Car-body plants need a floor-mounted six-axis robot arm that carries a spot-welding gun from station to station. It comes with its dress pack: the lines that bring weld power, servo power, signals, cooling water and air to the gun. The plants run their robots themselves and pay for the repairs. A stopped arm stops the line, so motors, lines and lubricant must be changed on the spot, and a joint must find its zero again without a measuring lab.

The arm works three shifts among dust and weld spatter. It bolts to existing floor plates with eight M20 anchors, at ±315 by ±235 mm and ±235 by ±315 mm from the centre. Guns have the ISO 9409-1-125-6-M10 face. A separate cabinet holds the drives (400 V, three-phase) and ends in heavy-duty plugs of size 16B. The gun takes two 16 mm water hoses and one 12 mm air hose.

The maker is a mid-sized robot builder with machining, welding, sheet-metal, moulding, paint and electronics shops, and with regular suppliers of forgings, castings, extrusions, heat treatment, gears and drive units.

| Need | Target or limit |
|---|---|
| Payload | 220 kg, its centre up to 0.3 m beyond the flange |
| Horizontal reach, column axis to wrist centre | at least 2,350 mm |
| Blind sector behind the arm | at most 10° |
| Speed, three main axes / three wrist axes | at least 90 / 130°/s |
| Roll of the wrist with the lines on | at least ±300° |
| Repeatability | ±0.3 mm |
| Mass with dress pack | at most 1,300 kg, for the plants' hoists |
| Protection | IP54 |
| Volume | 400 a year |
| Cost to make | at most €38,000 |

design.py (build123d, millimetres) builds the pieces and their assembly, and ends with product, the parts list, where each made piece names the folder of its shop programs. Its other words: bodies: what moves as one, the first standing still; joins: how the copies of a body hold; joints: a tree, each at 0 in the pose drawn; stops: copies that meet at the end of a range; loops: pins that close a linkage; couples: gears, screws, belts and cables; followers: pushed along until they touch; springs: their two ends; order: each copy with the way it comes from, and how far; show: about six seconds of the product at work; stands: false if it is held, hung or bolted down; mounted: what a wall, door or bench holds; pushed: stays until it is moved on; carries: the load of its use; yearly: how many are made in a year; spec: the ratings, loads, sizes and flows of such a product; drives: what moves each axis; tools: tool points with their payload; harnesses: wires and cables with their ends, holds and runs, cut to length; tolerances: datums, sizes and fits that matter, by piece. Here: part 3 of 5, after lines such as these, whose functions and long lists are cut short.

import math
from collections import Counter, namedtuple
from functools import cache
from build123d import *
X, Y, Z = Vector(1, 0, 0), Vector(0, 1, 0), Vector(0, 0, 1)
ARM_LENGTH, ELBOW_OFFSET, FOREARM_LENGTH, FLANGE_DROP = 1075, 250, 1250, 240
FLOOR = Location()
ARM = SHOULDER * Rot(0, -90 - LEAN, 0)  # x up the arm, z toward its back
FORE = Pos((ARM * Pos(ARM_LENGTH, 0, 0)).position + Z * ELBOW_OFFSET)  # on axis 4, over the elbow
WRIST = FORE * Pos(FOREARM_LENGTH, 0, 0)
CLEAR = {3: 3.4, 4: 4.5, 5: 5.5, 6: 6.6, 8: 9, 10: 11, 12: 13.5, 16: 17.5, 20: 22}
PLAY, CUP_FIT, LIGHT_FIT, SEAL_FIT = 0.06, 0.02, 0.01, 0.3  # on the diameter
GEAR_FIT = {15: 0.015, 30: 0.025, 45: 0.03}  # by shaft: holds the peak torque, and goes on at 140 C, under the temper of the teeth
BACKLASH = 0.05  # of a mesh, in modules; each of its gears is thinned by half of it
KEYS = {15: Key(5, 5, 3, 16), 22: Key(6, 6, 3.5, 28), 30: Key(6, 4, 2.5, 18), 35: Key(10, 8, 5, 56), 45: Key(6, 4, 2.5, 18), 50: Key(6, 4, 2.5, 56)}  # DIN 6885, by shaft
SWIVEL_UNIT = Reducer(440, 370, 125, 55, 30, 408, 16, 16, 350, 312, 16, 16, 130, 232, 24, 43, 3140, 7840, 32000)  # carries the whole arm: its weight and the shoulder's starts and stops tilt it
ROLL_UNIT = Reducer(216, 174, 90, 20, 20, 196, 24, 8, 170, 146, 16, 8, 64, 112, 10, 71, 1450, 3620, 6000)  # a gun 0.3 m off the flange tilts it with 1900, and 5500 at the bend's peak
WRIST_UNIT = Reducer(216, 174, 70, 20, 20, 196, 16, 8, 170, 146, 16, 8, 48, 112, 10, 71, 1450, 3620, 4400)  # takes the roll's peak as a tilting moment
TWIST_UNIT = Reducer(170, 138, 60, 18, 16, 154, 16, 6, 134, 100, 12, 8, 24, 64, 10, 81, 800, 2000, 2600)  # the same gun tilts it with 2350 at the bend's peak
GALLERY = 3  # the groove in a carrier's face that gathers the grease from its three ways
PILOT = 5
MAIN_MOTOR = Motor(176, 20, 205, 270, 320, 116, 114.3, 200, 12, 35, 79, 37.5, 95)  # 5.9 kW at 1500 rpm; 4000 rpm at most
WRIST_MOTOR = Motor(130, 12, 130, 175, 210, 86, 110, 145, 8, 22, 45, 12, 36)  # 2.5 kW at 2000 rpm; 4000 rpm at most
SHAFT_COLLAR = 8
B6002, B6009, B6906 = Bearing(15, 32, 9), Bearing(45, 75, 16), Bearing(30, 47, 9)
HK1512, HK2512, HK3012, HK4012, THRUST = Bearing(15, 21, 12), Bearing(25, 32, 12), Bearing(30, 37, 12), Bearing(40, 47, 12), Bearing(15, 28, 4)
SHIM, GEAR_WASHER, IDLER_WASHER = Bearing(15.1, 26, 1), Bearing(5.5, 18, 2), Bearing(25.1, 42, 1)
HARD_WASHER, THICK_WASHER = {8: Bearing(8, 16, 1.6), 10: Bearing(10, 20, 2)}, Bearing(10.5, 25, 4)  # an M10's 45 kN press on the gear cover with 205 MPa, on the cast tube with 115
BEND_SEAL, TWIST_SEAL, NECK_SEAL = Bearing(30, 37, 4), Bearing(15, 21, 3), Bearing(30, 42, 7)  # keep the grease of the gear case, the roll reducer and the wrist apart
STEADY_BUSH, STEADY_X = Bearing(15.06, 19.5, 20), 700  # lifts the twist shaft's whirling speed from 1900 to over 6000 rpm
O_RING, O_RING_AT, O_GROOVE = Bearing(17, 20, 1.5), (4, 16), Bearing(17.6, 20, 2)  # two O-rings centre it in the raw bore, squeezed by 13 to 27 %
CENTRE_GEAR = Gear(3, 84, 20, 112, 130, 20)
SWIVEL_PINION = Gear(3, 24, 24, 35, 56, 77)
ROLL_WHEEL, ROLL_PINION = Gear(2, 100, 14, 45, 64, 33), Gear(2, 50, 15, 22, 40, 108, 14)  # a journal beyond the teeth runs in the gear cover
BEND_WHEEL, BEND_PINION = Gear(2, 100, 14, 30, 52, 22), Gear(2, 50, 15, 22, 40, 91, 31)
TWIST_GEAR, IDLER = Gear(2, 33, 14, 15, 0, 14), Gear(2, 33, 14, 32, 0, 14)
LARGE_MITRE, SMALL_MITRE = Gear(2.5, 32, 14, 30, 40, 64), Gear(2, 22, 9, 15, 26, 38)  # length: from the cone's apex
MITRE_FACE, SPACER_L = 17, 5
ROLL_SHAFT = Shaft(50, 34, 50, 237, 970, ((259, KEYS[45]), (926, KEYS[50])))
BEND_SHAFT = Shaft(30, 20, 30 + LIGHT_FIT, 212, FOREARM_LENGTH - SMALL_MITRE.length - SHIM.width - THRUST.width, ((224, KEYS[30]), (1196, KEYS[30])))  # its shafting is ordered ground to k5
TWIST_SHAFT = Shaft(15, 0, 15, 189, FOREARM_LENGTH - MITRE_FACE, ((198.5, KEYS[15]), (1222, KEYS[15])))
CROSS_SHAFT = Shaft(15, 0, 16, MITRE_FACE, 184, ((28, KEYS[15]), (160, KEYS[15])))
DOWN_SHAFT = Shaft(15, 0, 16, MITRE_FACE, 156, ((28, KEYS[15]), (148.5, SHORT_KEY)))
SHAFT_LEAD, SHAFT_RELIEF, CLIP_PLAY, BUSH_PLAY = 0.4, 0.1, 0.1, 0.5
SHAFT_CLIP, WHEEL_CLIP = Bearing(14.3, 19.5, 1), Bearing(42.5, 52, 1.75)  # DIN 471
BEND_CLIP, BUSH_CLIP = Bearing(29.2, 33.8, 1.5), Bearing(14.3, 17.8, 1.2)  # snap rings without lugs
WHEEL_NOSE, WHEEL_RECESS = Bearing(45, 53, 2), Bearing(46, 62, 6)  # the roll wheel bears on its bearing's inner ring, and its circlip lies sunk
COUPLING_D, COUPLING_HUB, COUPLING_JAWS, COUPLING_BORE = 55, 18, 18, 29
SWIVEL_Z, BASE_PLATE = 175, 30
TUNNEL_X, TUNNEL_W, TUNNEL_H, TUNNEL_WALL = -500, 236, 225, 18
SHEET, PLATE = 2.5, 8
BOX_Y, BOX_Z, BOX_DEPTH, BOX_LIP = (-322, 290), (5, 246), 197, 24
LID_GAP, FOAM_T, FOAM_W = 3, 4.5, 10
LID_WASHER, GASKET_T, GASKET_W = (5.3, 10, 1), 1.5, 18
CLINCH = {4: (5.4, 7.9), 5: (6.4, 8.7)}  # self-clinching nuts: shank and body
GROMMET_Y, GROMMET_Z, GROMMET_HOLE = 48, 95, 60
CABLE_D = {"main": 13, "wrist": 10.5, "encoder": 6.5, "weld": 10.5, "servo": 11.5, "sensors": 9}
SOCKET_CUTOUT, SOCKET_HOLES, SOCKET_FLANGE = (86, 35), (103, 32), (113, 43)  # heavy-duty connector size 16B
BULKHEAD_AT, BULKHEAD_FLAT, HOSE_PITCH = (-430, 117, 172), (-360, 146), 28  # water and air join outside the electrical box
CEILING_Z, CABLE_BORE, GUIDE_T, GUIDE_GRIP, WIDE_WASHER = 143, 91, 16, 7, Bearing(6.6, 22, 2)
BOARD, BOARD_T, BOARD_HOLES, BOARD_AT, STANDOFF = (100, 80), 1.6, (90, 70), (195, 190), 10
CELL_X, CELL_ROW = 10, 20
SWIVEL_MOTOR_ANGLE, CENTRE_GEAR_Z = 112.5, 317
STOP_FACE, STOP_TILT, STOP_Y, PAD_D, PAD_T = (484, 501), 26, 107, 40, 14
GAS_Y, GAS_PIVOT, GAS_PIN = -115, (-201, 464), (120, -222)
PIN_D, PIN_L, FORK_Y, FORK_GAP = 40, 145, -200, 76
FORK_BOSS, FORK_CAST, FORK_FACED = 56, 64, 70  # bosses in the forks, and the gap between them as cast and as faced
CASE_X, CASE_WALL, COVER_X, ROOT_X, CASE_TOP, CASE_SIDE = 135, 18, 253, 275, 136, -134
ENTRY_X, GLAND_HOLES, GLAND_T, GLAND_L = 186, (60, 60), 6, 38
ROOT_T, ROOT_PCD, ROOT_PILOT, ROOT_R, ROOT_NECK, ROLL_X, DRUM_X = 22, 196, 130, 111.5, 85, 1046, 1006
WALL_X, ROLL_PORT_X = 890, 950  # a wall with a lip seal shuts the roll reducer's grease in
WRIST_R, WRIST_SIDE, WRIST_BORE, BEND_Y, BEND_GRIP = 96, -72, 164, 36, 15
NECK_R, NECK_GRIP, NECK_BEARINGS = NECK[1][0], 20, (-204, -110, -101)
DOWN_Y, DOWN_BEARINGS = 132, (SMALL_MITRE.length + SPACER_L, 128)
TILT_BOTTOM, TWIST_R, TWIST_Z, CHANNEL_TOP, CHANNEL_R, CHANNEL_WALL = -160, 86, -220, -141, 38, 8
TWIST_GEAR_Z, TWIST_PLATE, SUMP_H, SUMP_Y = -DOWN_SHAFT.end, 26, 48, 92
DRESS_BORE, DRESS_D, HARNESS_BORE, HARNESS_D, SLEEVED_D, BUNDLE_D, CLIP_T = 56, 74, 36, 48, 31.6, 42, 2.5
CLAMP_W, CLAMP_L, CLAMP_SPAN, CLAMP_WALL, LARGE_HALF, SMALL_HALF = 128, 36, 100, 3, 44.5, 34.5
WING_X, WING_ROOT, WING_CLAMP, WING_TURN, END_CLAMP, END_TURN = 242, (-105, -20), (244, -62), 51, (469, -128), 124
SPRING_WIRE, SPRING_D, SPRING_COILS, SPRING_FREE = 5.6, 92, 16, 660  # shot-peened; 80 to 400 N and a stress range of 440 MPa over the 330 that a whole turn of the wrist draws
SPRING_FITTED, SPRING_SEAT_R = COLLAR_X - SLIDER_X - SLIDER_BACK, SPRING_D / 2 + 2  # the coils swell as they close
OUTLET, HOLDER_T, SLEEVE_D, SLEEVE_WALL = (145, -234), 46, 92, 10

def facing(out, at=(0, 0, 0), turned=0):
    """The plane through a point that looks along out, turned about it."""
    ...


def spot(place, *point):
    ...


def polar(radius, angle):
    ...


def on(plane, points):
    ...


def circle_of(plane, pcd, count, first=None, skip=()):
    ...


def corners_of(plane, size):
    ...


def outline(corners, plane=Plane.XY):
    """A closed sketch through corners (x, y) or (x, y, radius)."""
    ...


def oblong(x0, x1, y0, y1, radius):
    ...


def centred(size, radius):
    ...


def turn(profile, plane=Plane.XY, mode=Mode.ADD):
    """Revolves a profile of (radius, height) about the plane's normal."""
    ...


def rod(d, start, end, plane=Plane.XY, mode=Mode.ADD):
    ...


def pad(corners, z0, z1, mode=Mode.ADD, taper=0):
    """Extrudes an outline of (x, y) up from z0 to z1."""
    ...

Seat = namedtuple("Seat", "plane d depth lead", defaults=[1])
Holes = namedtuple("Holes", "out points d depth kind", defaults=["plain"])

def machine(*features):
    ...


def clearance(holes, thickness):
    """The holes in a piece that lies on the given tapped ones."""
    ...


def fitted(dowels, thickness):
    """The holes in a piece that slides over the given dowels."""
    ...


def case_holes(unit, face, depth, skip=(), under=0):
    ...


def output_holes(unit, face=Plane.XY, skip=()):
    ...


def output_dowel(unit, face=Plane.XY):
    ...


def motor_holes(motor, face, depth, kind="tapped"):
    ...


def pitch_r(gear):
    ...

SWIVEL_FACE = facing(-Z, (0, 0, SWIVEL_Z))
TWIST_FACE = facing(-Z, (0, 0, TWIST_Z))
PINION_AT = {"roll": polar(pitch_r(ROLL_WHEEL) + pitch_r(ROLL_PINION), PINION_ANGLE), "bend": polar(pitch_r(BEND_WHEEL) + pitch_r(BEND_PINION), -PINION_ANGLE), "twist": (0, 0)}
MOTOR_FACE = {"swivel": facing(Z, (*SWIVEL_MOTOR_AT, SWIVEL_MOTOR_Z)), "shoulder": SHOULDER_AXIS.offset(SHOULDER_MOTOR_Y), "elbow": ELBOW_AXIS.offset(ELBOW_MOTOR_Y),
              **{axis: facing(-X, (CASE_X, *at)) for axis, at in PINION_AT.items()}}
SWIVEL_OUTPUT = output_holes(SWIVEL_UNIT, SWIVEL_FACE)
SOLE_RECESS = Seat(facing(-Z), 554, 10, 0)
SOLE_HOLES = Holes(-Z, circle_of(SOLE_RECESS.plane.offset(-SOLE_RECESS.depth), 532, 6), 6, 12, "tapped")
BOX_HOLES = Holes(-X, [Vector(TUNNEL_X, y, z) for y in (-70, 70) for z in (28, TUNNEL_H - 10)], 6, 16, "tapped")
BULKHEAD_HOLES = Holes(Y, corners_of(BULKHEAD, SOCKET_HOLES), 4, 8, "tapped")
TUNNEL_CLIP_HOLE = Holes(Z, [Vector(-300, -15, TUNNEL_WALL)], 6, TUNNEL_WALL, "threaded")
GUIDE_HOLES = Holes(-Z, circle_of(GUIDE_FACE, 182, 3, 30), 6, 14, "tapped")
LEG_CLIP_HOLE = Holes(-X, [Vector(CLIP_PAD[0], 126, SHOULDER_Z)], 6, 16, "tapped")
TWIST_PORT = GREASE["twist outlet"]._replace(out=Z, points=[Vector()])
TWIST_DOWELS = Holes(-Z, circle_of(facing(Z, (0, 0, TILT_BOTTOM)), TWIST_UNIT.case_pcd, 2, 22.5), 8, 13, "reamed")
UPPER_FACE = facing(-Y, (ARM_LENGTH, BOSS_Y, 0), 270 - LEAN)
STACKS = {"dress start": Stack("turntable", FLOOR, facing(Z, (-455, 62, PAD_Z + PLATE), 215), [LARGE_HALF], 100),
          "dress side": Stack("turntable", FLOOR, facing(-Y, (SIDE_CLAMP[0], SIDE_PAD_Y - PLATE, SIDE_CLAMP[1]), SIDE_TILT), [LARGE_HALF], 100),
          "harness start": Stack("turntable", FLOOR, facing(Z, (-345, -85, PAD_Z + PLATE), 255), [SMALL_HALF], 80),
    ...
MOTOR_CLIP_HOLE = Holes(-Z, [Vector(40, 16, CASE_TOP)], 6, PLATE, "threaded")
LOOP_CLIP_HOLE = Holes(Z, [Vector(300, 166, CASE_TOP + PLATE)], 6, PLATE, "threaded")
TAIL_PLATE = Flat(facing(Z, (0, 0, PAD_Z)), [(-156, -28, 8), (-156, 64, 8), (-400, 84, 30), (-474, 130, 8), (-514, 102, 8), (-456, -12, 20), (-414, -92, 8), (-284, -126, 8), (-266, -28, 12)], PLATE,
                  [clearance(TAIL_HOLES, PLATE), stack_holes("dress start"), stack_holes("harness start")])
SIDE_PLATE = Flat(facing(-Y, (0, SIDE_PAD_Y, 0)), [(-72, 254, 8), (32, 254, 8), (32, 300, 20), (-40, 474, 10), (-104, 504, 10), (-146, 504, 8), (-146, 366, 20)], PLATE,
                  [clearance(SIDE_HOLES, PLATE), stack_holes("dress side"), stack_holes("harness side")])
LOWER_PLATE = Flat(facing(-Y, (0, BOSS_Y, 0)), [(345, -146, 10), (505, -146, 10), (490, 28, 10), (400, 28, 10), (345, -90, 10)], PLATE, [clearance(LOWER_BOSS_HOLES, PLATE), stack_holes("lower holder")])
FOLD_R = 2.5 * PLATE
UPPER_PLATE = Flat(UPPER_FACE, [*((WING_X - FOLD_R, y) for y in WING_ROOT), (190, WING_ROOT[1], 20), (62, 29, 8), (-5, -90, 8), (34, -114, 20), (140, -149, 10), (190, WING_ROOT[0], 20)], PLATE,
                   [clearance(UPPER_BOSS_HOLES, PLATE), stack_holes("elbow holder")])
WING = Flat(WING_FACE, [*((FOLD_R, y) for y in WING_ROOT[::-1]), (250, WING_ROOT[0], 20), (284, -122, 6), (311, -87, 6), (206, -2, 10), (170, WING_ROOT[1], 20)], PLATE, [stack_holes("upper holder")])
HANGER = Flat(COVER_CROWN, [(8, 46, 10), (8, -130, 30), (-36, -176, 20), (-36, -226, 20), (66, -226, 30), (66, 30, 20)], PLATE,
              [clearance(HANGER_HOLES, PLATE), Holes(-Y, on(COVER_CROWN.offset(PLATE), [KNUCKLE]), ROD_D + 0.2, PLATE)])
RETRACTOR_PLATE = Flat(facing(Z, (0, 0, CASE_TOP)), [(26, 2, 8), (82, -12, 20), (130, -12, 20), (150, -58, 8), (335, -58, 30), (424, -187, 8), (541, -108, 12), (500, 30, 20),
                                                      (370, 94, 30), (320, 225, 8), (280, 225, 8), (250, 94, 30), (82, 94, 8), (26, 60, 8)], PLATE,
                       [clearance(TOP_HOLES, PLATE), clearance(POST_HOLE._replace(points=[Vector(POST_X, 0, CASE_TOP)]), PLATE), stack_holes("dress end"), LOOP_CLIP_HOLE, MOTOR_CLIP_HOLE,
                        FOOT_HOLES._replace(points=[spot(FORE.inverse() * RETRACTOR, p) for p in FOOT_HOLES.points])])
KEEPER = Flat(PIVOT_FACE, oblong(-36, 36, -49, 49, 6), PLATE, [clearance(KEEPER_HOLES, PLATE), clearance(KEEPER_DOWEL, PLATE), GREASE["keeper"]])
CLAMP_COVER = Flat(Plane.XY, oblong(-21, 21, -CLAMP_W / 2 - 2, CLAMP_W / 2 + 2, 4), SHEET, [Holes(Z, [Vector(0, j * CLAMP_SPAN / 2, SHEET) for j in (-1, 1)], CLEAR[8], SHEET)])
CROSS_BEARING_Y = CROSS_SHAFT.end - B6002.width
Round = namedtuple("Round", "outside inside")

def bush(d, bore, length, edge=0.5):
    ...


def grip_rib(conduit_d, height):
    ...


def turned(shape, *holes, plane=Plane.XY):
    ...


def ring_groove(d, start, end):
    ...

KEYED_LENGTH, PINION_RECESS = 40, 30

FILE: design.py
def gap_sketch(module, teeth, plane):
    """The gap between two involute teeth of 20 degrees."""
    pitch, pressure = module * teeth / 2, math.radians(20)
    base, root, tip = pitch * math.cos(pressure), pitch - 1.25 * module, pitch + 1.1 * module

    def flank(radius):
        roll = math.acos(min(base / radius, 1))
        return polar(radius, math.degrees((math.pi + BACKLASH) * module / 2 / (2 * pitch) + math.tan(roll) - roll - math.tan(pressure) + pressure))

    start = max(base, root + 0.3 * module)
    upper = [flank(start + (tip - start) * k / 2) for k in range(3)]
    lower = [(x, -y) for x, y in upper]
    foot = upper[0][1] - 0.18 * module
    with BuildSketch(plane) as gap:
        with BuildLine():
            ThreePointArc(*upper)
            ThreePointArc(*lower)
            Line(upper[2], lower[2])
            Polyline(upper[0], (root, foot), (root, -foot), lower[0])
        make_face()
    return gap.sketch


def cut_teeth(gear, top):
    gap = extrude(gap_sketch(gear.module, gear.teeth, Plane.XY.offset(top)), -gear.width, mode=Mode.PRIVATE)
    with PolarLocations(0, gear.teeth):
        add(gap, mode=Mode.SUBTRACT)


def keyway_reach(shaft_d):
    key = KEYS[shaft_d]
    return shaft_d / 2 + key.height - key.sunk + 0.3


def cut_keyway(shaft_d, start, end):
    with Locations((0, 0, start)):
        Box(keyway_reach(shaft_d), KEYS[shaft_d].width, end - start, align=(Align.MIN, Align.CENTER, Align.MIN), mode=Mode.SUBTRACT)


def key_at(shaft_d, height, key=None, mode=Mode.ADD):
    key = key or KEYS[shaft_d]
    with BuildSketch(Plane((shaft_d / 2 - key.sunk, 0, height), Z, X)) as slot:
        SlotOverall(key.length, key.width)
    extrude(slot.sketch, key.height, mode=mode)


def bore_of(gear):
    """Motor pinions slide on, the idler takes a needle cup, and the other gears have a light shrink fit."""
    return (BEND_SHAFT.stock if gear.bore == BEND_SHAFT.d else gear.bore) - (CUP_FIT if gear is IDLER else GEAR_FIT.get(gear.bore, 0))


def gear_blank(gear, stock=0.0):
    """With stock for the wheel in the bore and on the journal."""
    tip, hub, b, top = pitch_r(gear) + gear.module, gear.hub_d / 2, bore_of(gear) / 2 - stock, gear.length
    low, end, journal = top - gear.width, top + gear.journal, HK4012.bore / 2 + stock
    outside = [*([(hub - 1, 0), (hub, 1), (hub, low)] if hub else []), (tip - 0.5, low), (tip, low + 0.5), (tip, top - 0.5), (tip - 0.5, top)]
    recess = [(b, top - 0.5), (b + 0.5, top)]
    if gear.journal:
        outside += [(journal, top, 0.5), (journal, end - 1.5), (journal - 0.8, end)]
        recess = [(b, KEYED_LENGTH), (PINION_RECESS / 2, KEYED_LENGTH), (PINION_RECESS / 2, end)]
    if gear is ROLL_WHEEL:  # only the hub grips, clear of the needle cup in the shaft's end
        outside[:2] = [(WHEEL_NOSE.d / 2, 0), (WHEEL_NOSE.d / 2, WHEEL_NOSE.width), (hub - 1, WHEEL_NOSE.width), (hub, WHEEL_NOSE.width + 1)]
        recess = [(b, low), (WHEEL_RECESS.bore / 2, low), *((d / 2, top - WHEEL_RECESS.width) for d in WHEEL_RECESS[:2]), (WHEEL_RECESS.d / 2, top)]
    return Round(outside, [(b + 0.5, 0), (b, 0.5), *recess])


def spur(gear):
    with BuildPart() as wheel:
        add(turned(gear_blank(gear)))
        cut_teeth(gear, gear.length)
        if gear.bore in KEYS:
            cut_keyway(gear.bore, 0, gear.length)
    return wheel.part


def make_swivel_pinion():
    return spur(SWIVEL_PINION)


def make_roll_pinion():
    return spur(ROLL_PINION)


def make_bend_pinion():
    return spur(BEND_PINION)


def make_roll_wheel():
    return spur(ROLL_WHEEL)


def make_bend_wheel():
    return spur(BEND_WHEEL)


def make_twist_gear():
    return spur(TWIST_GEAR)


def make_idler():
    return spur(IDLER)


def make_mitre(gear):
    """A lapped mitre gear with the apex of its cone at the origin."""
    r, step = pitch_r(gear), gear.module / math.sqrt(2)
    toe = 1 - gear.width / (r * math.sqrt(2))
    front = math.floor((r + 1.6 * step) * toe)
    back_cone = Plane((0, 0, 2 * r), X - Z, X + Z)
    heel = gap_sketch(gear.module, gear.teeth * math.sqrt(2), back_cone).face()
    ends = [scale(heel, k, about=(0, 0, 0)) for k in (toe - 0.08, 1.05)]
    with BuildPart() as mitre:
        turn([(bore_of(gear) / 2, front), ((r - 1.6 * step) * toe, front), ((r + step) * toe, (r - step) * toe), (r + step, r - step), (r - 2 * step, r + 2 * step),
              (gear.hub_d / 2, r + 2 * step), (gear.hub_d / 2, gear.length), (bore_of(gear) / 2, gear.length)])
        gap = loft(ends, ruled=True, mode=Mode.PRIVATE)
        with PolarLocations(0, gear.teeth):
            add(gap, mode=Mode.SUBTRACT)
        cut_keyway(gear.bore, 0, gear.length)
    return mitre.part


def cup_seats(shaft):
    """Each end of a hollow shaft takes a lip seal, and then a needle cup. The gears on the bend shaft close its seats by 0.01, so these are ground that much larger."""
    if not shaft.bore:
        return []
    cup, seal, fit = (HK3012, BEND_SEAL, CUP_FIT) if shaft is ROLL_SHAFT else (HK1512, TWIST_SEAL, LIGHT_FIT)
    depth = cup.width + seal.width
    return [(cup.d - fit, start, start + depth) for start in (shaft.start, shaft.end - depth)]


def end_thread(out, height):
    """Draws a gear on without loading the bearings, and then takes its retaining screw."""
    return Holes(out, [Z * height], 5, 12, "tapped")


def end_threads(shaft):
    return [] if shaft.bore else [end_thread(-Z, shaft.start), end_thread(Z, shaft.end)]


ROLL_BEARING_X = ROOT_X - PILOT
NECK_X = [FOREARM_LENGTH + x for x in NECK_BEARINGS]
# The roll shaft's shoulder and circlip shut its bearing and wheel in; the bend shaft has a ring on each side of the neck's bearings, the twist shaft of its steady bush.
SHAFT_RINGS = {ROLL_SHAFT: (WHEEL_CLIP, [ROLL_SHAFT.start + WHEEL_RECESS.width - WHEEL_CLIP.width]),
               BEND_SHAFT: (BEND_CLIP, [NECK_X[0] - BEND_CLIP.width, NECK_X[2] + B6906.width]),
               TWIST_SHAFT: (BUSH_CLIP, [STEADY_X - BUSH_PLAY - BUSH_CLIP.width, STEADY_X + STEADY_BUSH.width + BUSH_PLAY]),
               CROSS_SHAFT: (SHAFT_CLIP, [SMALL_MITRE.length + SHIM.width, DOWN_Y + MITRE_FACE - SHAFT_CLIP.width]),
               DOWN_SHAFT: (SHAFT_CLIP, [])}
BEARING_SEATS = {ROLL_SHAFT: [(ROLL_BEARING_X, ROLL_BEARING_X + B6009.width)],  # ground to k5
                 TWIST_SHAFT: [],
                 CROSS_SHAFT: [(CROSS_BEARING_Y, CROSS_SHAFT.end)],
                 DOWN_SHAFT: [(at, at + B6002.width) for at in DOWN_BEARINGS]}


def shaft_steps(shaft):
    """The diameter, start and end of each length of a shaft."""
    if shaft is BEND_SHAFT:  # relieved between its bearings
        return [(shaft.stock, shaft.start, NECK_X[0] + B6906.width), (shaft.d - SHAFT_RELIEF, NECK_X[0] + B6906.width, NECK_X[1]), (shaft.stock, NECK_X[1], shaft.end)]
    d, at, steps = B6009.bore if shaft is ROLL_SHAFT else shaft.d, shaft.start, []
    for start, end in BEARING_SEATS[shaft]:
        steps += [(d, at, start), (d + LIGHT_FIT, start, end)]
        at = end
    return steps + [(shaft.d, at, shaft.end)] * (at < shaft.end)


def shaft_d_at(shaft, height):
    return next(round(d) for d, _, end in shaft_steps(shaft) if height < end)


def shaft_grooves(shaft):
    ring, places = SHAFT_RINGS[shaft]
    return [(ring.bore, at - CLIP_PLAY / 2, at + ring.width + CLIP_PLAY / 2) for at in places]


def keyed_shaft(shaft):
    with BuildPart() as piece:
        turn([(0, shaft.start), *((d / 2, at) for d, *ends in shaft_steps(shaft) for at in ends), (0, shaft.end)])
        rims = piece.edges().filter_by(GeomType.CIRCLE).sort_by(Axis.Z)
        shoulder = [rims.group_by(SortBy.RADIUS)[-1].sort_by(Axis.Z)[0]] if shaft is ROLL_SHAFT else []
        chamfer([rims[0], rims[-1], *shoulder], SHAFT_LEAD)
        if shaft.bore:
            for bore in ((shaft.bore, shaft.start, shaft.end), *cup_seats(shaft)):
                rod(*bore, mode=Mode.SUBTRACT)
        for groove in shaft_grooves(shaft):
            ring_groove(*groove)
        for height, key in shaft.keys:
            key_at(shaft_d_at(shaft, height), height, key, Mode.SUBTRACT)
        machine(*end_threads(shaft))
    return piece.part


def make_roll_shaft():
    return keyed_shaft(ROLL_SHAFT)


def make_bend_shaft():
    return keyed_shaft(BEND_SHAFT)


def make_twist_shaft():
    return keyed_shaft(TWIST_SHAFT)


def make_cross_shaft():
    return keyed_shaft(CROSS_SHAFT)


def make_down_shaft():
    return keyed_shaft(DOWN_SHAFT)


def make_key(shaft_d, size=None):
    with BuildPart() as key:
        key_at(shaft_d, 0, size)
    return key.part


# ================================================================ Sheet pieces and the board
def flat_piece(flat):
    with BuildPart() as plate:
        extrude(outline(flat.corners, flat.plane), flat.thickness)
        machine(*flat.holes)
    return plate.part


def make_tail_plate():
    return flat_piece(TAIL_PLATE)


def make_side_plate():
    return flat_piece(SIDE_PLATE)


def make_lower_holder_plate():
    return flat_piece(LOWER_PLATE)


def make_upper_holder_plate():
    axis = Plane(UPPER_FACE.from_local_coords((WING_X - FOLD_R, 0, FOLD_R)), Y, -UPPER_FACE.y_dir)
    with BuildPart() as plate:
        with Locations(axis.offset(-sum(WING_ROOT) / 2)):
            for r, mode in ((FOLD_R, Mode.ADD), (FOLD_R - PLATE, Mode.SUBTRACT)):
                Cylinder(r, WING_ROOT[1] - WING_ROOT[0], 90, align=(Align.MIN, Align.MIN, Align.CENTER), mode=mode)
        add([flat_piece(UPPER_PLATE), flat_piece(WING)])
    return plate.part


def make_holder_plate():
    return flat_piece(HANGER)


def make_retractor_plate():
    return flat_piece(RETRACTOR_PLATE)


def make_base_cover():
    """Keeps dirt out of the base and the cables off the floor; a leak drains through three holes"""
    with BuildPart() as cover:
        rod(SOLE_RECESS.d - 4, SOLE_RECESS.depth - SHEET, SOLE_RECESS.depth)
        machine(clearance(SOLE_HOLES, SHEET), Holes(Z, circle_of(Plane.XY.offset(SOLE_RECESS.depth), 440, 3, 0), 12, SHEET))
    return cover.part


def make_keeper_plate():
    return flat_piece(KEEPER)


def make_clamp_cover():
    return flat_piece(CLAMP_COVER)


BOX_BACK, BOX_H = TUNNEL_X - BOX_DEPTH, BOX_Z[1] - BOX_Z[0] - 2 * LID_GAP
BOX_FOLDS = [(BOX_BACK, BOX_Y[0] + BOX_LIP), (BOX_BACK, BOX_Y[0]), (TUNNEL_X, BOX_Y[0]), (TUNNEL_X, BOX_Y[1]), (BOX_BACK, BOX_Y[1]), (BOX_BACK, BOX_Y[1] - BOX_LIP)]
LID_X = BOX_BACK - LID_WASHER[2]
LID_FOLDS = [(TUNNEL_X, BOX_Z[1] + SHEET), (LID_X - SHEET, BOX_Z[1] + SHEET), (LID_X - SHEET, BOX_Z[0] - SHEET), (TUNNEL_X, BOX_Z[0] - SHEET)]
BOX_PLANE, LID_PLANE = facing(Z, (0, 0, BOX_Z[0] + LID_GAP)), facing(-Y, (0, BOX_Y[1], 0))
PANELS = {"power": facing(Y, (-610, BOX_Y[1], 62)), "signal": facing(Y, (-610, BOX_Y[1], 128)), "gun": facing(-Y, (-620, BOX_Y[0], 160))}
PANEL_HOLES = {name: Holes(plane.z_dir, corners_of(plane, SOCKET_HOLES), 4, SHEET, "threaded") for name, plane in PANELS.items()}
LID_HOLES = Holes(-X, [Vector(BOX_BACK, y, z) for y in (BOX_Y[0] + 15, BOX_Y[1] - 15) for z in (45, 213)], 5, SHEET, "threaded")
GROMMETS = [facing(-X, (TUNNEL_X, j * GROMMET_Y, GROMMET_Z)) for j in (1, -1)]
BOARD_PLANE = facing(-X, (TUNNEL_X - STANDOFF, *BOARD_AT))
STANDOFFS = Holes(-X, corners_of(BOARD_PLANE, BOARD_HOLES), 3, STANDOFF, "threaded")
# The coat is masked round the earth studs and where the box lies on the base
EARTHS = {"frame": facing(-X, (TUNNEL_X - SHEET, 190, 50)), "weld": facing(-X, (TUNNEL_X - SHEET, -200, 60)), "lid": facing(X, (LID_X, 120, 50))}
TOOTHED_T, LUG_T = 0.7, {"frame": 1, "weld": 2, "lid": 1}


def fold(folds, plane, width, thickness=SHEET):
    """A strip of sheet whose outside runs anticlockwise through square folds."""
    points = [Vector(p) for p in folds]
    inward = [Z.cross(b - a).normalized() * thickness for a, b in zip(points, points[1:])]
    inner = [p + sum(inward[max(k - 1, 0):k + 1], Vector()) for k, p in enumerate(points)]
    sides = [[(p.X, p.Y, r)[:3 if 0 < k < len(side) - 1 else 2] for k, p in enumerate(side)] for side, r in ((points, 2 * SHEET), (inner[::-1], SHEET))]
    extrude(outline(sides[0] + sides[1], plane), width)


def make_connector_box():
    with BuildPart() as box:
        fold(BOX_FOLDS, BOX_PLANE, BOX_H)
        for plane in PANELS.values():
            extrude(outline(centred(SOCKET_CUTOUT, 2), plane), -SHEET, mode=Mode.SUBTRACT)
        machine(*(holes._replace(d=CLINCH[holes.d][0], kind="plain") for holes in (*PANEL_HOLES.values(), LID_HOLES)))
        machine(clearance(BOX_HOLES, SHEET), Holes(X, [g.origin for g in GROMMETS], GROMMET_HOLE, SHEET), STANDOFFS._replace(d=4.2, kind="plain"))
        machine(Holes(-X, [EARTHS["frame"].origin, EARTHS["weld"].origin], 6, SHEET))
    return box.part


def make_box_lid():
    with BuildPart() as lid:
        fold(LID_FOLDS, LID_PLANE, BOX_Y[1] - BOX_Y[0])
        machine(clearance(LID_HOLES, SHEET + LID_WASHER[2]), Holes(X, [EARTHS["lid"].origin], 6, SHEET))
    return lid.part


def make_lid_seal():
    """A foam strip in the lid, which the edge of the box squeezes by a third"""
    with BuildPart() as strip:
        fold([(LID_X if x == BOX_BACK else x, y) for x, y in BOX_FOLDS], BOX_PLANE.offset(-LID_GAP), FOAM_T, FOAM_W)
    return strip.part


def make_lip_gasket():
    """Foam on a lip of the box; washers in its holes stop the lid when it is squeezed by a third"""
    y = LID_HOLES.points[0].Y
    with BuildPart() as gasket:
        extrude(outline(oblong(y - GASKET_W / 2, y + GASKET_W / 2, BOX_Z[0] + FOAM_T, BOX_Z[1] - FOAM_T, 0.5), Plane.YZ.offset(BOX_BACK)), -GASKET_T)
        machine(clearance(LID_HOLES, GASKET_T)._replace(d=LID_WASHER[1]))
    return gasket.part


def make_battery_board():
    """Three cells that keep the six encoders counting"""
    with BuildPart() as board:
        with BuildSketch():
            Rectangle(*BOARD)
            with GridLocations(*BOARD_HOLES, 2, 2):
                Circle(1.6, mode=Mode.SUBTRACT)
            with Locations((CELL_X, 0)), GridLocations(0, CELL_ROW, 1, 3), Locations((-2.75, -6), (-49.23, 6)):  # pegs of the AA holders
                Circle(1.32, mode=Mode.SUBTRACT)
        extrude(amount=BOARD_T)
    return board.part


# ================================================================ Moulded conduit clamps
@cache
def clamp_outside(conduit_d, height):
    with BuildPart() as block:
        extrude(outline(oblong(-CLAMP_L / 2, CLAMP_L / 2, -CLAMP_W / 2, CLAMP_W / 2, 5), facing(-Z, (0, 0, height))), height, taper=1)
        turn([(0, -CLAMP_L), (conduit_d / 2, -CLAMP_L), *grip_rib(conduit_d, 0), (conduit_d / 2, CLAMP_L), (0, CLAMP_L)], facing(X), Mode.SUBTRACT)
    return block.part


@cache
def clamp_coring(conduit_d, height):
    """Pockets between ribs in the back, and the two screw holes"""
    w, half_l, half_w = CLAMP_WALL, CLAMP_L / 2 - CLAMP_WALL, CLAMP_W / 2 - CLAMP_WALL
    with BuildPart() as coring:
        for x0, x1 in ((-half_l, -0.8), (0.8, half_l)):
            extrude(outline(oblong(x0, x1, -half_w, half_w, 2), facing(-Z, (0, 0, height))), height - w, taper=1)
        rod(conduit_d + 2 * w, -CLAMP_L, CLAMP_L, facing(X), Mode.SUBTRACT)
        for j in (-1, 1):
            axis = facing(Z, (0, j * CLAMP_SPAN / 2, 0))
            turn([(0, 0), (7.8, 0), (7, height), (0, height)], axis, Mode.SUBTRACT)
            turn([(0, 0), (4.3, 0), (4.8, height), (0, height)], axis)
    return coring.part


def clamp_half(conduit_d, height):
    with BuildPart() as half:
        add(clamp_outside(conduit_d, height))
        add(clamp_coring(conduit_d, height), mode=Mode.SUBTRACT)
    return half.part


def make_large_clamp():
    return clamp_half(DRESS_D, LARGE_HALF)


def make_small_clamp():
    return clamp_half(HARNESS_D, SMALL_HALF)


def make_retractor_spring():
    with BuildPart() as spring:  # the room that its coils take
        rod(SPRING_D, 0, SPRING_FITTED)
        rod(SPRING_D - 2 * SPRING_WIRE, 0, SPRING_FITTED, mode=Mode.SUBTRACT)
    return spring.part


# ================================================================ Bought units. A reducer's output face and a motor's flange lie at z = 0 and look up.
def carrier_edge(unit, gap):
    """Where the carrier runs in the case: a main bearing at each end, the ring of pins between."""
    r, third = max(unit.out_pcd / 2 + unit.out_screw, unit.out_d / 2 - 10) + gap, unit.length / 2
    return [(r, -10 - gap), (r, -third - gap), (r - 10, -third - gap), (r - 10, 14 + gap - unit.length), (r, 14 + gap - unit.length), (r, -unit.length)]


def make_reducer_case(unit):
    body, rim, seat = (unit.body_d - PLAY) / 2, unit.flange_d / 2, -unit.front - unit.flange
    with BuildPart() as case:
        turn([*carrier_edge(unit, PLAY / 2), (body - 1, -unit.length), (body, 1 - unit.length), (body, seat), (rim, seat), (rim, -unit.front - 1), (rim - 1, -unit.front), (body, -unit.front), (body, -11)])
        if unit is WRIST_UNIT:  # a guard over its planets, pierced for the grease
            turn([(r, -unit.length - h) for r, h in ((24.5, 0.6), (82, 0.6), (82, 0), (body - 1, 0), (body - 2, 1.6), (24.5, 1.6))])
            machine(Holes(Z, circle_of(Plane.XY.offset(-unit.length), unit.way_pcd, 6, 60), 40, 2))
        machine(clearance(case_holes(unit, Plane.XY, 0), unit.flange))
        if unit is TWIST_UNIT:
            machine(fitted(TWIST_DOWELS._replace(out=Z, points=[TWIST_FACE.to_local_coords(p) for p in TWIST_DOWELS.points]), TWIST_PLATE + unit.flange))
    return case.part


def input_collar(unit, gap=0.0, mode=Mode.ADD):
    rod(unit.hole_d + 12 + 2 * gap, 8 - unit.length - gap, 18 - unit.length + gap, mode=mode)


def make_reducer_carrier(unit):
    r = (unit.out_d - PLAY) / 2
    with BuildPart() as carrier:
        turn([(0, 0), (r - 1, 0), (r, -1), (r, -10), *carrier_edge(unit, 0), (0, -unit.length)])
        rod(unit.hole_d + PLAY, -unit.length, 0 if unit in (SWIVEL_UNIT, ROLL_UNIT, WRIST_UNIT) else -8, mode=Mode.SUBTRACT)
        input_collar(unit, PLAY / 2, Mode.SUBTRACT)
        inner, outer = (unit.way_pcd / 2 + k * (unit.way_d / 2 + 1) for k in (-1, 1))
        face = Plane.XY.offset(-TWIST_PORT.depth if unit is TWIST_UNIT else 0)
        machine(Holes(Z, circle_of(face, unit.way_pcd, 3), unit.way_d, unit.length))
        if unit is TWIST_UNIT:  # its face is closed, and has the outlet in its middle
            machine(Seat(face, 2 * outer, GALLERY, 0), TWIST_PORT)
        else:
            turn([(inner, 0), (outer, 0), (outer, -GALLERY), (inner, -GALLERY)], mode=Mode.SUBTRACT)
        if unit in (ROLL_UNIT, WRIST_UNIT):
            turn([(0, 0), (56, 0), (46, -8), (46, -12), (28, -12), (28, -24), (0, -24)], mode=Mode.SUBTRACT)
            machine(output_dowel(unit))
        machine(output_holes(unit))
    return carrier.part

def make_centre_gear():
    top = SWIVEL_Z - CENTRE_GEAR_Z
    with BuildPart() as gear:
        rod(2 * (pitch_r(CENTRE_GEAR) + CENTRE_GEAR.module), top - CENTRE_GEAR.width, top)
        cut_teeth(CENTRE_GEAR, top)
        rod(SWIVEL_UNIT.hole_d, top, -20)
        input_collar(SWIVEL_UNIT)
        rod(CENTRE_GEAR.bore, top - CENTRE_GEAR.width, 0, mode=Mode.SUBTRACT)
    return gear.part


def make_input_gear(unit, to_motor):
    start, bottom = SHAFT_COLLAR - to_motor, MAIN_MOTOR.shaft_l + 2 - to_motor
    with BuildPart() as gear:
        rod(unit.hole_d, start, -14)
        input_collar(unit)
        rod(MAIN_MOTOR.shaft_d, start, bottom, mode=Mode.SUBTRACT)
        cut_keyway(MAIN_MOTOR.shaft_d, start, bottom)
    return gear.part


def make_roll_input():
    mouth, bottom = WALL_X + 6 - ROLL_X, ROLL_SHAFT.end + 1 - ROLL_X  # the shaft's end floats, as the tube grows more than it does
    with BuildPart() as sleeve:
        rod(ROLL_UNIT.hole_d, mouth, -26)
        input_collar(ROLL_UNIT)
        rod(ROLL_SHAFT.d, mouth, bottom, mode=Mode.SUBTRACT)
        rod(BEND_SHAFT.d + 4, bottom, 0, mode=Mode.SUBTRACT)
        cut_keyway(ROLL_SHAFT.d, mouth, bottom)
    return sleeve.part


BEND_INPUT_Y = 42


def make_bend_input():
    nose, shoulder, seat = BEND_Y - BEND_INPUT_Y, BEND_Y - LARGE_MITRE.length, BEND_SHAFT.stock / 2
    with BuildPart() as sleeve:
        turn([(HK1512.d / 2, nose), (seat, nose), (seat, shoulder), (24, shoulder), (24, -71), (0, -71), (0, nose - HK1512.width), (HK1512.d / 2, nose - HK1512.width)])
        input_collar(WRIST_UNIT)
        rod(CROSS_SHAFT.d + 3, -71, 0, mode=Mode.SUBTRACT)
        key_at(LARGE_MITRE.bore, nose - 11)
    return sleeve.part


TWIST_INPUT_THREAD = end_thread(-Z, TWIST_Z - TWIST_GEAR_Z - TWIST_GEAR.width)


def make_twist_input():
    shoulder = TWIST_Z - TWIST_GEAR_Z
    with BuildPart() as shaft:
        rod(TWIST_UNIT.hole_d, shoulder, -12)
        rod(TWIST_GEAR.bore, shoulder - TWIST_GEAR.width, shoulder)
        input_collar(TWIST_UNIT)
        key_at(TWIST_GEAR.bore, shoulder - 6)
        machine(TWIST_INPUT_THREAD)
    return shaft.part


def sockets_of(motor):
    """The mouths of the power socket and the encoder socket: out of the side on the main motors, to the rear on the wrist motors."""
    if motor is MAIN_MOTOR:
        return facing(X, (motor.square / 2 + 24, 0, 28 - motor.stator)), facing(X, (motor.cap_d / 2 + 18, 0, 24 - motor.length))
    return facing(-Z, (motor.square / 2 + 20, 0, -motor.stator)), facing(-Z, (0, 0, -motor.length - 8))


MOTOR_BAND = 10


def octagon(motor, z0, z1, proud=0):
    """Only the four main sides stand proud: the corners leave the way free for the flange screws."""
    a = motor.square / 2 + proud
    b = motor.square / math.sqrt(2) - a
    pad([(k * x, k * y, 6) for k in (1, -1) for x, y in ((a, b), (b, a), (-b, a), (-a, b))], z0, z1)


def make_stator(motor):
    half, power = motor.square / 2, sockets_of(motor)[0]
    with BuildPart() as stator:
        pad(oblong(-half, half, -half, half, half / 5), -motor.flange, 0)
        rod(motor.pilot_d, 0, 4)
        octagon(motor, -motor.stator, -motor.flange)
        with PolarLocations(half, 3, 90, 270), GridLocations(0, half / 4, 1, 3), Locations((0, 0, -(motor.stator + motor.flange) / 2)):  # cooling grooves
            Box(6, half / 10, motor.stator - motor.flange - 30, mode=Mode.SUBTRACT)
        for z in (-motor.stator, -(motor.stator + motor.flange) / 2):  # bands round the frame
            octagon(motor, z, z + MOTOR_BAND, 3)
        with Locations(power):
            Box(40, 36, 28, align=(Align.CENTER, Align.CENTER, Align.MAX))
        rod(0.55 * motor.square + 1, 14 - motor.stator, -motor.flange - 8, mode=Mode.SUBTRACT)
        rod(motor.shaft_d + 5 + PLAY, -motor.stator, 4, mode=Mode.SUBTRACT)
        machine(clearance(motor_holes(motor, facing(-Z), 0), motor.flange))
    return stator.part


def make_rotor(motor):
    with BuildPart() as rotor:
        rod(motor.shaft_d + 5, 14 - motor.length, SHAFT_COLLAR)
        rod(0.55 * motor.square, 14.05 - motor.stator, -motor.flange - 8.05)
        rod(0.6 * motor.square, -motor.stator - 22, -motor.stator - 16)  # brake disc
        rod(0.6 * motor.cap_d, 14 - motor.length, 16 - motor.length)  # code disc
        rod(motor.shaft_d, 0, motor.shaft_l)
        key_at(motor.shaft_d, motor.shaft_l - 3 - KEYS[motor.shaft_d].length / 2)
        machine(end_hole(motor))
    return rotor.part


def end_hole(motor):
    return Holes(Z, [Z * motor.shaft_l], 8, 19, "tapped")


def make_brake(motor):
    with BuildPart() as brake:
        octagon(motor, -motor.brake, -motor.stator)
        chamfer(brake.edges().filter_by(Plane.XY), 1.5)
        rod(0.6 * motor.square + 4, -motor.stator - 22.3, -motor.stator - 15.7, mode=Mode.SUBTRACT)
        rod(motor.shaft_d + 8, -motor.brake, 0, mode=Mode.SUBTRACT)
    return brake.part


def make_encoder(motor):
    r = motor.cap_d / 2
    with BuildPart() as encoder:
        pad(centred((motor.cap_d, motor.cap_d), r / 3), -motor.length, -motor.brake)
        fillet(encoder.faces().sort_by(Axis.Z)[0].edges(), 4)
        rod(20, -22, 0, sockets_of(motor)[1])
        rod(2 * r - 10, 5 - motor.length, 0, mode=Mode.SUBTRACT)
    return encoder.part


GAS_FOOT, GAS_HEAD = Vector(GAS_PIVOT[0], GAS_Y, GAS_PIVOT[1]), spot(ARM, GAS_PIN[0], GAS_Y, GAS_PIN[1])
GAS_LENGTH, GAS_SHUT, GAS_OPEN, GAS_D, GAS_ROD = (GAS_HEAD - GAS_FOOT).length, 630, 795, 130, 56
GAS_PLANE = Plane(GAS_FOOT, Y, GAS_HEAD - GAS_FOOT)


def gas_eye():
    rod(84, -31, 31, facing(X))
    rod(FORK_BOSS - 2, 0.2 - FORK_FACED / 2, FORK_FACED / 2 - 0.2, facing(X))  # the wide inner ring of its spherical bearing
    rod(PIN_D, -FORK_GAP, FORK_GAP, facing(X), Mode.SUBTRACT)


def make_gas_eye():
    with BuildPart() as eye:
        turn([(0, 25), (31, 25), (31, 84), (44, 100, 6), (44, 120), (0, 120)])
        gas_eye()
    return eye.part


def make_gas_barrel():
    with BuildPart() as barrel:
        turn([(0, 120), (GAS_D / 2, 120, 12), (GAS_D / 2, 440, 8), (46, 452), (46, 505, 6), ((GAS_ROD + PLAY) / 2, 505), ((GAS_ROD + PLAY) / 2, GAS_OPEN - 400), (45, GAS_OPEN - 400),
              (45, GAS_SHUT - 430), (0, GAS_SHUT - 430)])
    return barrel.part


def make_gas_rod():
    with BuildPart() as piston:
        rod(GAS_ROD, -400, -120)
        rod(90 - PLAY, -430, -400)
    return piston.part


def jaws(first, count, angle, z0, z1):
    with BuildSketch(Plane.XY.offset(z0)) as sectors:
        with PolarLocations(0, count, first):
            Polygon((0, 0), polar(COUPLING_D, -angle / 2), polar(COUPLING_D, angle / 2), align=None)
        Circle(COUPLING_D / 2, mode=Mode.INTERSECT)
        Circle(COUPLING_BORE / 2 + 2, mode=Mode.SUBTRACT)
    extrude(sectors.sketch, z1 - z0)


def make_coupling():
    """The jaw coupling's hub on the twist shaft. The jaws slide in the spider, so the motor takes no thrust and comes off alone."""
    with BuildPart() as hub:
        rod(COUPLING_D, 0, COUPLING_HUB)
        jaws(22.5, 4, 25, 2 - COUPLING_JAWS, 0)
        rod(TWIST_SHAFT.d - GEAR_FIT[TWIST_SHAFT.d], 0, COUPLING_HUB, mode=Mode.SUBTRACT)
        cut_keyway(TWIST_SHAFT.d, 0, COUPLING_HUB)
    return hub.part


def make_coupling_spider():
    with BuildPart() as spider:
        rod(COUPLING_BORE + 4, 2 - COUPLING_JAWS, -2)
        jaws(0, 8, 20, 2 - COUPLING_JAWS, -2)
        rod(COUPLING_BORE, -COUPLING_JAWS, 0, mode=Mode.SUBTRACT)
    return spider.part


def make_motor_hub():
    back = -COUPLING_JAWS - COUPLING_HUB
    with BuildPart() as hub:
        rod(COUPLING_D, back, -COUPLING_JAWS)
        jaws(-22.5, 4, 25, -COUPLING_JAWS, -2)
        rod(WRIST_MOTOR.shaft_d - CUP_FIT, back, 0, mode=Mode.SUBTRACT)
        cut_keyway(WRIST_MOTOR.shaft_d, back, -COUPLING_JAWS)
    return hub.part


def make_dowel(d, length):
    return turned(bush(d, 0, length, d / 10))


def make_diamond_pin(d, length):
    """Its head is relieved along x, so that it bears only across the line to the spigot or the round dowel."""
    shank, head, lead = d / 2 + 0.008, 0.995 * d / 2, d / 10
    with BuildPart() as pin:
        turn([(0, 0), (shank - lead, 0), (shank, lead), (shank, length / 2), (head, length / 2), (head, length - lead), (head - lead, length), (0, length)])
        with BuildSketch(Plane.XY.offset(length / 2)):
            Circle(d)
            Polygon((-0.4 * d, 0), (0, -0.65 * d), (0.4 * d, 0), (0, 0.65 * d), mode=Mode.SUBTRACT)
        extrude(amount=length, mode=Mode.SUBTRACT)
    return pin.part


def make_clinch_nut(d):
    shank, body = CLINCH[d]
    return turned(Round([(shank / 2, -0.9), (shank / 2, 0), (body / 2, 0), (body / 2, 2)], [(d / 2, -0.9), (d / 2, 2)]))


def make_earth_stud():
    return turned(Round([(3, 0), (3, 15.4), (2.4, 16)], [(0, 0), (0, 16)]))


def make_earth_nut():
    with BuildPart() as nut:
        with BuildSketch():
            RegularPolygon(5, 6, major_radius=False)
            Circle(3, mode=Mode.SUBTRACT)
        extrude(amount=5.2)
    return nut.part


def make_standoff():
    return turned(bush(4.2, 3, STANDOFF, 0.1))


def make_ring(bore, d, width):
    return turned(bush(d, bore, width, 0.3))


def make_inner_ring(bearing):
    return make_ring(bearing.bore, round(0.68 * bearing.bore + 0.32 * bearing.d, 1), bearing.width)


def make_outer_ring(bearing):
    return make_ring(round(0.68 * bearing.bore + 0.32 * bearing.d, 1) + PLAY, bearing.d, bearing.width)


def make_running_ring(size):
    """A needle bearing."""
    return make_ring(size.bore + PLAY, size.d, size.width)


def make_lip_seal(size):
    b, r = size.bore / 2, (size.d + SEAL_FIT) / 2
    lip = min(2, size.width / 3)
    return turned(Round(bush(2 * r, 0, size.width).outside, [(b + 1, 0), (b + 1, size.width - 2 * lip), (b - SEAL_FIT / 2, size.width - lip), (b + 1, size.width)]))


def make_o_ring():
    """As it lies, stretched into its groove."""
    with BuildPart() as ring:
        Torus((O_GROOVE.bore + O_GROOVE.d) / 4, O_RING.width / 2)
    return ring.part


def make_circlip(bore, d, width):
    with BuildPart() as clip:
        rod(d, -width, 0)
        rod(bore, -width, 0, mode=Mode.SUBTRACT)
        Box(d / 5, d, 4, align=(Align.CENTER, Align.MIN, Align.CENTER), mode=Mode.SUBTRACT)
    return clip.part


@cache
def make_screw(d, length):
    head, key = {3: (5.5, 2.5), 4: (7, 3), 5: (8.5, 4), 6: (10, 5), 8: (13, 6), 10: (16, 8), 12: (18, 10), 16: (24, 14)}[d]
    with BuildPart() as screw:
        turn([(0, -length), (0.42 * d, -length), (d / 2, 0.08 * d - length), (d / 2, 0), (head / 2, 0), (head / 2, 0.9 * d), (head / 2 - 0.1 * d, d), (0, d)])
        with BuildSketch(Plane.XY.offset(d)):
            RegularPolygon(key / 2, 6, major_radius=False)
        extrude(amount=-0.55 * d, mode=Mode.SUBTRACT)
    return screw.part


@cache
def make_washer_screw(d, length):
    with BuildPart() as screw:
        with Locations((0, 0, HARD_WASHER[d].width)):
            add(make_screw(d, length))
        rod(HARD_WASHER[d].d, 0, HARD_WASHER[d].width)
    return screw.part


PLUG_L = {10: 8, 16: 12}


def make_grease_plug(d):
    with BuildPart() as plug:
        rod(d, -PLUG_L[d], 0)
        rod(d + 4, 0, 3)
        with BuildSketch(Plane.XY.offset(3)):
            RegularPolygon(d / 4, 6, major_radius=False)
        extrude(amount=-5, mode=Mode.SUBTRACT)
    return plug.part


def make_stop_pad():
    with BuildPart() as buffer:
        turn([(0, -12), (4, -12), (4, 0), (PAD_D / 2, 0), (PAD_D / 2, PAD_T, 5), (0, PAD_T)])
    return buffer.part


def make_panel_socket():
    with BuildPart() as socket:
        pad(centred(SOCKET_FLANGE, 4), 0, 4)
        pad(centred((92, 42), 5), 4, 28)
        pad(centred((84, 33), 3), -12, 0)
        pad(centred((84, 34), 3), 18, 28, Mode.SUBTRACT)
        with Locations((0, 23, 18), (0, -23, 18)):  # locking levers
            Box(76, 5, 12)
        machine(Holes(Z, corners_of(Plane.XY.offset(4), SOCKET_HOLES), CLEAR[4], 4))
    return socket.part


def make_hose_bulkhead():
    with BuildPart() as bulkhead:
        pad(centred(SOCKET_FLANGE, 4), 0, 4)
        for x in (-HOSE_PITCH, 0, HOSE_PITCH):
            rod(20, -TUNNEL_WALL, 28, facing(Z, (x, 0, 0)))
            rod(12, 8, 28, facing(Z, (x, 0, 0)), Mode.SUBTRACT)
        machine(Holes(Z, corners_of(Plane.XY.offset(4), SOCKET_HOLES), CLEAR[4], 4))
    return bulkhead.part


def make_grommet(entries):
    """The cables are pushed through before their plugs go on, and each hole seals on its cable's sheath."""
    r = GROMMET_HOLE / 2
    with BuildPart() as grommet:
        turn([(0, -6), (r, -6), (r + 3, 0), (r, 0), (r, SHEET), (r + 5, SHEET), (r + 3, SHEET + 6), (0, SHEET + 6)])
        machine(*(Holes(Z, on(Plane.XY.offset(SHEET + 6), [polar(radius, a) for a in angles]), CABLE_D[cable] - SEAL_FIT, SHEET + 12) for cable, radius, angles in entries))
    return grommet.part


def make_cable_gland():
    with BuildPart() as gland:
        pad(oblong(-38, 38, -38, 38, 8), 0, GLAND_T)
        turn([(0, 0), (32, 0), (32, 22), (29, 24), (29, GLAND_L, 3), (0, GLAND_L)])
        turn([(0, 0), (19, 0), (19, 8), (SLEEVED_D / 2, 12), (SLEEVED_D / 2, GLAND_L - 6), (SLEEVED_D / 2 + 4, GLAND_L), (0, GLAND_L)], mode=Mode.SUBTRACT)
        machine(Holes(Z, corners_of(Plane.XY.offset(GLAND_T), GLAND_HOLES), CLEAR[6], GLAND_T))
    return gland.part


def make_end_grommet():
    with BuildPart() as grommet:
        turn([(BUNDLE_D / 2, -11), (44, -11, 3), (44, 0), (DRESS_D / 2 + 0.3, 0), (DRESS_D / 2 + 0.3, 20, 2), (BUNDLE_D / 2, 20)])
    return grommet.part


def clip_centre(bore):
    return Vector(0, -bore / 2 - 12, bore / 2 + CLIP_T)


def make_cable_clip(bore):
    """A lined P-clip: its screw stands at the origin and the bundle runs along x."""
    centre = clip_centre(bore)
    with BuildPart() as clip:
        pad(oblong(-10, 10, centre.Y, 9, 2), 0, CLIP_T)
        rod(bore + 2 * CLIP_T - 0.2, -10, 10, facing(X, centre))
        rod(bore, -10, 10, facing(X, centre), Mode.SUBTRACT)
        rod(CLEAR[6], 0, CLIP_T, mode=Mode.SUBTRACT)
    return clip.part


def make_hose_band():
    with BuildPart() as band:
        rod(SLEEVE_D + 4, 0, 20)
        rod(14, -20, 20, facing(Y, (SLEEVE_D / 2 + 7, 0, 10)))
        rod(SLEEVE_D, 0, 20, mode=Mode.SUBTRACT)
    return band.part


def make_protector():
    """It is stretched over the conduit's crests until its rib locks in a groove."""
    b = DRESS_D / 2
    with BuildPart() as ring:
        turn([(b + 3, -27), (45, -27), (53, -13, 14), (53, 13, 14), (45, 27), (b + 3, 27), (b, 12), *grip_rib(DRESS_D, 0)[::-1], (b, -12)])
    return ring.part


def make_hose_nipple():
    with BuildPart() as nipple:
        turn([(0, 0), (9, 0), (10, -1), (10, -9), (8, -9), (8, -22), (6.5, -23), (6.5, -26), (8, -27), (8, -31), (7, -32), (5, -32), (5, -26), (0, -26)])
        with BuildSketch(Plane.XY.offset(-8)):
            RegularPolygon(12, 6, major_radius=False)
        extrude(amount=-11)
    return nipple.part


# ================================================================ Where the copies stand
def meshed(driver, gear, to_mate, out, at, mate, from_mate):
    """The plane of a mating gear, turned so that its teeth lie in the driver's gaps."""
    passed = math.atan2(to_mate.dot(driver.y_dir), to_mate.dot(driver.x_dir)) * gear.teeth / (2 * math.pi)
    sense = driver.z_dir.cross(to_mate).dot(out.cross(from_mate))
    return Plane(Plane(at, from_mate, out).location * Rot(0, 0, (0.5 - passed * sense) * 360 / mate.teeth))


def spur_mate(driver, gear, out, at, mate):
    across = Vector(at) - driver.origin
    across = (across - out * across.dot(out)).normalized()
    return meshed(driver, gear, across, out, at, mate, -across)


def mitre_mate(driver, gear, out):
    return meshed(driver, gear, out, out, driver.origin, gear, driver.z_dir)


def keyed(plane, face):
    """The face, turned so that its key lies where the plane's does."""
    return Plane(face.origin, plane.x_dir, face.z_dir)


SHAFT_PLANE = {axis: Plane((0, 0, 0), (0, *PINION_AT[axis]) if axis != "twist" else -Y, X) for axis in PINION_AT}
ROTOR = {"swivel": spur_mate(SWIVEL_FACE, CENTRE_GEAR, -Z, MOTOR_FACE["swivel"].origin, SWIVEL_PINION),
         "shoulder": facing(-Y, MOTOR_FACE["shoulder"].origin), "elbow": facing(-Y, MOTOR_FACE["elbow"].origin),
         "roll": spur_mate(SHAFT_PLANE["roll"], ROLL_WHEEL, X, MOTOR_FACE["roll"].origin, ROLL_PINION),
         "bend": spur_mate(SHAFT_PLANE["bend"], BEND_WHEEL, X, MOTOR_FACE["bend"].origin, BEND_PINION), "twist": SHAFT_PLANE["twist"].offset(CASE_X)}
SHAFT_MITRE = {axis: keyed(SHAFT_PLANE[axis], facing(-X)) for axis in ("bend", "twist")}
BEND_MITRE = mitre_mate(SHAFT_MITRE["bend"], LARGE_MITRE, Y)
CROSS_PLANE = mitre_mate(SHAFT_MITRE["twist"], SMALL_MITRE, Y)
DOWN_PLANE = mitre_mate(CROSS_PLANE.offset(DOWN_Y), SMALL_MITRE, -Z)
DOWN_GEAR = keyed(DOWN_PLANE, facing(Z, (0, DOWN_Y, TWIST_GEAR_Z)))
IDLER_PLANE = spur_mate(DOWN_GEAR, TWIST_GEAR, Z, (0, DOWN_Y / 2, TWIST_GEAR_Z), IDLER)
TWIST_INPUT_GEAR = spur_mate(IDLER_PLANE, IDLER, Z, (0, 0, TWIST_GEAR_Z), TWIST_GEAR)
COUPLING_PLANE = SHAFT_PLANE["twist"].offset(TWIST_SHAFT.start)
THRUST_PLANES = [facing(-X, X * BEND_SHAFT.start), facing(X, X * BEND_SHAFT.end)]  # the twist shaft is located both ways on the bend shaft, which the wrist body's bearings hold

# Shaft ends with a retaining washer and screw: the link, the frame and the face
SHAFT_ENDS = {"coupling end": ("twist shaft", FORE, facing(-X, COUPLING_PLANE.origin)), "twist end": ("twist shaft", WRIST, facing(X, -X * MITRE_FACE)),
              "cross end": ("cross shaft", WRIST, facing(-Y, Y * MITRE_FACE)), "down top": ("down shaft", WRIST, facing(Z, (0, DOWN_Y, -MITRE_FACE))),
              "down foot": ("down shaft", WRIST, facing(-Z, DOWN_GEAR.origin)), "input end": ("twist input", WRIST, TWIST_INPUT_GEAR.offset(TWIST_GEAR.width))}

# Each axis: its motor, the link and frame that carry it, and the side on which its power socket stands
Drive = namedtuple("Drive", "motor body place side name")
DRIVES = {"swivel": Drive(MAIN_MOTOR, "turntable", FLOOR, Y, "Main {}-1"), "shoulder": Drive(MAIN_MOTOR, "turntable", FLOOR, -X, "Main {}-2"),
          "elbow": Drive(MAIN_MOTOR, "forearm", FORE, Z, "Main {}-3"), "roll": Drive(WRIST_MOTOR, "forearm", FORE, Z, "Wrist {}-1"),
          "bend": Drive(WRIST_MOTOR, "forearm", FORE, Y, "Wrist {}-2"), "twist": Drive(WRIST_MOTOR, "forearm", FORE, Z, "Wrist {}-3")}
STATOR_AT = {axis: d.place * Plane(ROTOR[axis].origin, d.side, ROTOR[axis].z_dir).location for axis, d in DRIVES.items()}
ROTOR_AT = {axis: d.place * ROTOR[axis].location for axis, d in DRIVES.items()}
MAIN_AXES, WRIST_AXES = list(DRIVES)[:3], list(DRIVES)[3:]

GREASE_ON = {name: (link, place) for link, place, *names in (
    ("base", FLOOR, "swivel outlet"), ("turntable", FLOOR, "swivel", "shoulder", "keeper"), ("lower arm", ARM, "cap", "shoulder outlet", "elbow outlet"), ("forearm", FORE, "elbow", "gear case", "roll inlet"),
    ("wrist", WRIST, "roll outlet", "wrist inlet", "wrist outlet"), ("tilt", WRIST, "tilt", "sump"), ("flange", WRIST, "twist outlet")) for name in names}
Clip = namedtuple("Clip", "body place hole turned bore screw")
CLIPS = {"Loop clip-1": Clip("forearm", FORE, LOOP_CLIP_HOLE, 180, BUNDLE_D, 10), "Forearm clip-1": Clip("forearm", FORE, MOTOR_CLIP_HOLE, 0, 31, 10),
         "Branch clip-1": Clip("turntable", FLOOR, LEG_CLIP_HOLE, 0, 26, 16), "Loop clip-2": Clip("base", FLOOR, TUNNEL_CLIP_HOLE, 0, BUNDLE_D, 16)}
CLIP_AT = {name: c.place * facing(c.hole.out, c.hole.points[0], c.turned).location for name, c in CLIPS.items()}


def clamp_centre(name, height):
    stack = STACKS[name]
    return stack.place * stack.plane.offset(2 * sum(stack.halves[:stack.halves.index(height)]) + height).location


def clamp_places(height):
    return [clamp_centre(name, height) * Rot(flip, 0, 0) for name, stack in STACKS.items() if height in stack.halves for flip in (180, 0)]


# Screws are class 12.9 with a sealing thread locker; faces that hold grease in are joined with flange sealant
# Each set of screws: its link, the tapped holes and their frame, the thickness that it grips, its length
Screws = namedtuple("Screws", "body place holes grip length kind", defaults=["Screw"])
SCREWS = {
    "swivel output": Screws("base", FLOOR, SWIVEL_OUTPUT, BASE_PLATE, 55),
    "guide": Screws("base", FLOOR, GUIDE_HOLES, GUIDE_GRIP + WIDE_WASHER.width, 20),
    "sole": Screws("base", FLOOR, SOLE_HOLES, SHEET, 12),
    "box": Screws("base", FLOOR, BOX_HOLES, SHEET, 16),
    "bulkhead": Screws("base", FLOOR, BULKHEAD_HOLES, 4, 10),
    "lid": Screws("base", FLOOR, LID_HOLES, SHEET + LID_WASHER[2], 8),
    "board": Screws("base", FLOOR, STANDOFFS, BOARD_T, 6),
    **{name + " panel": Screws("base", FLOOR, holes, 4, 10) for name, holes in PANEL_HOLES.items()},
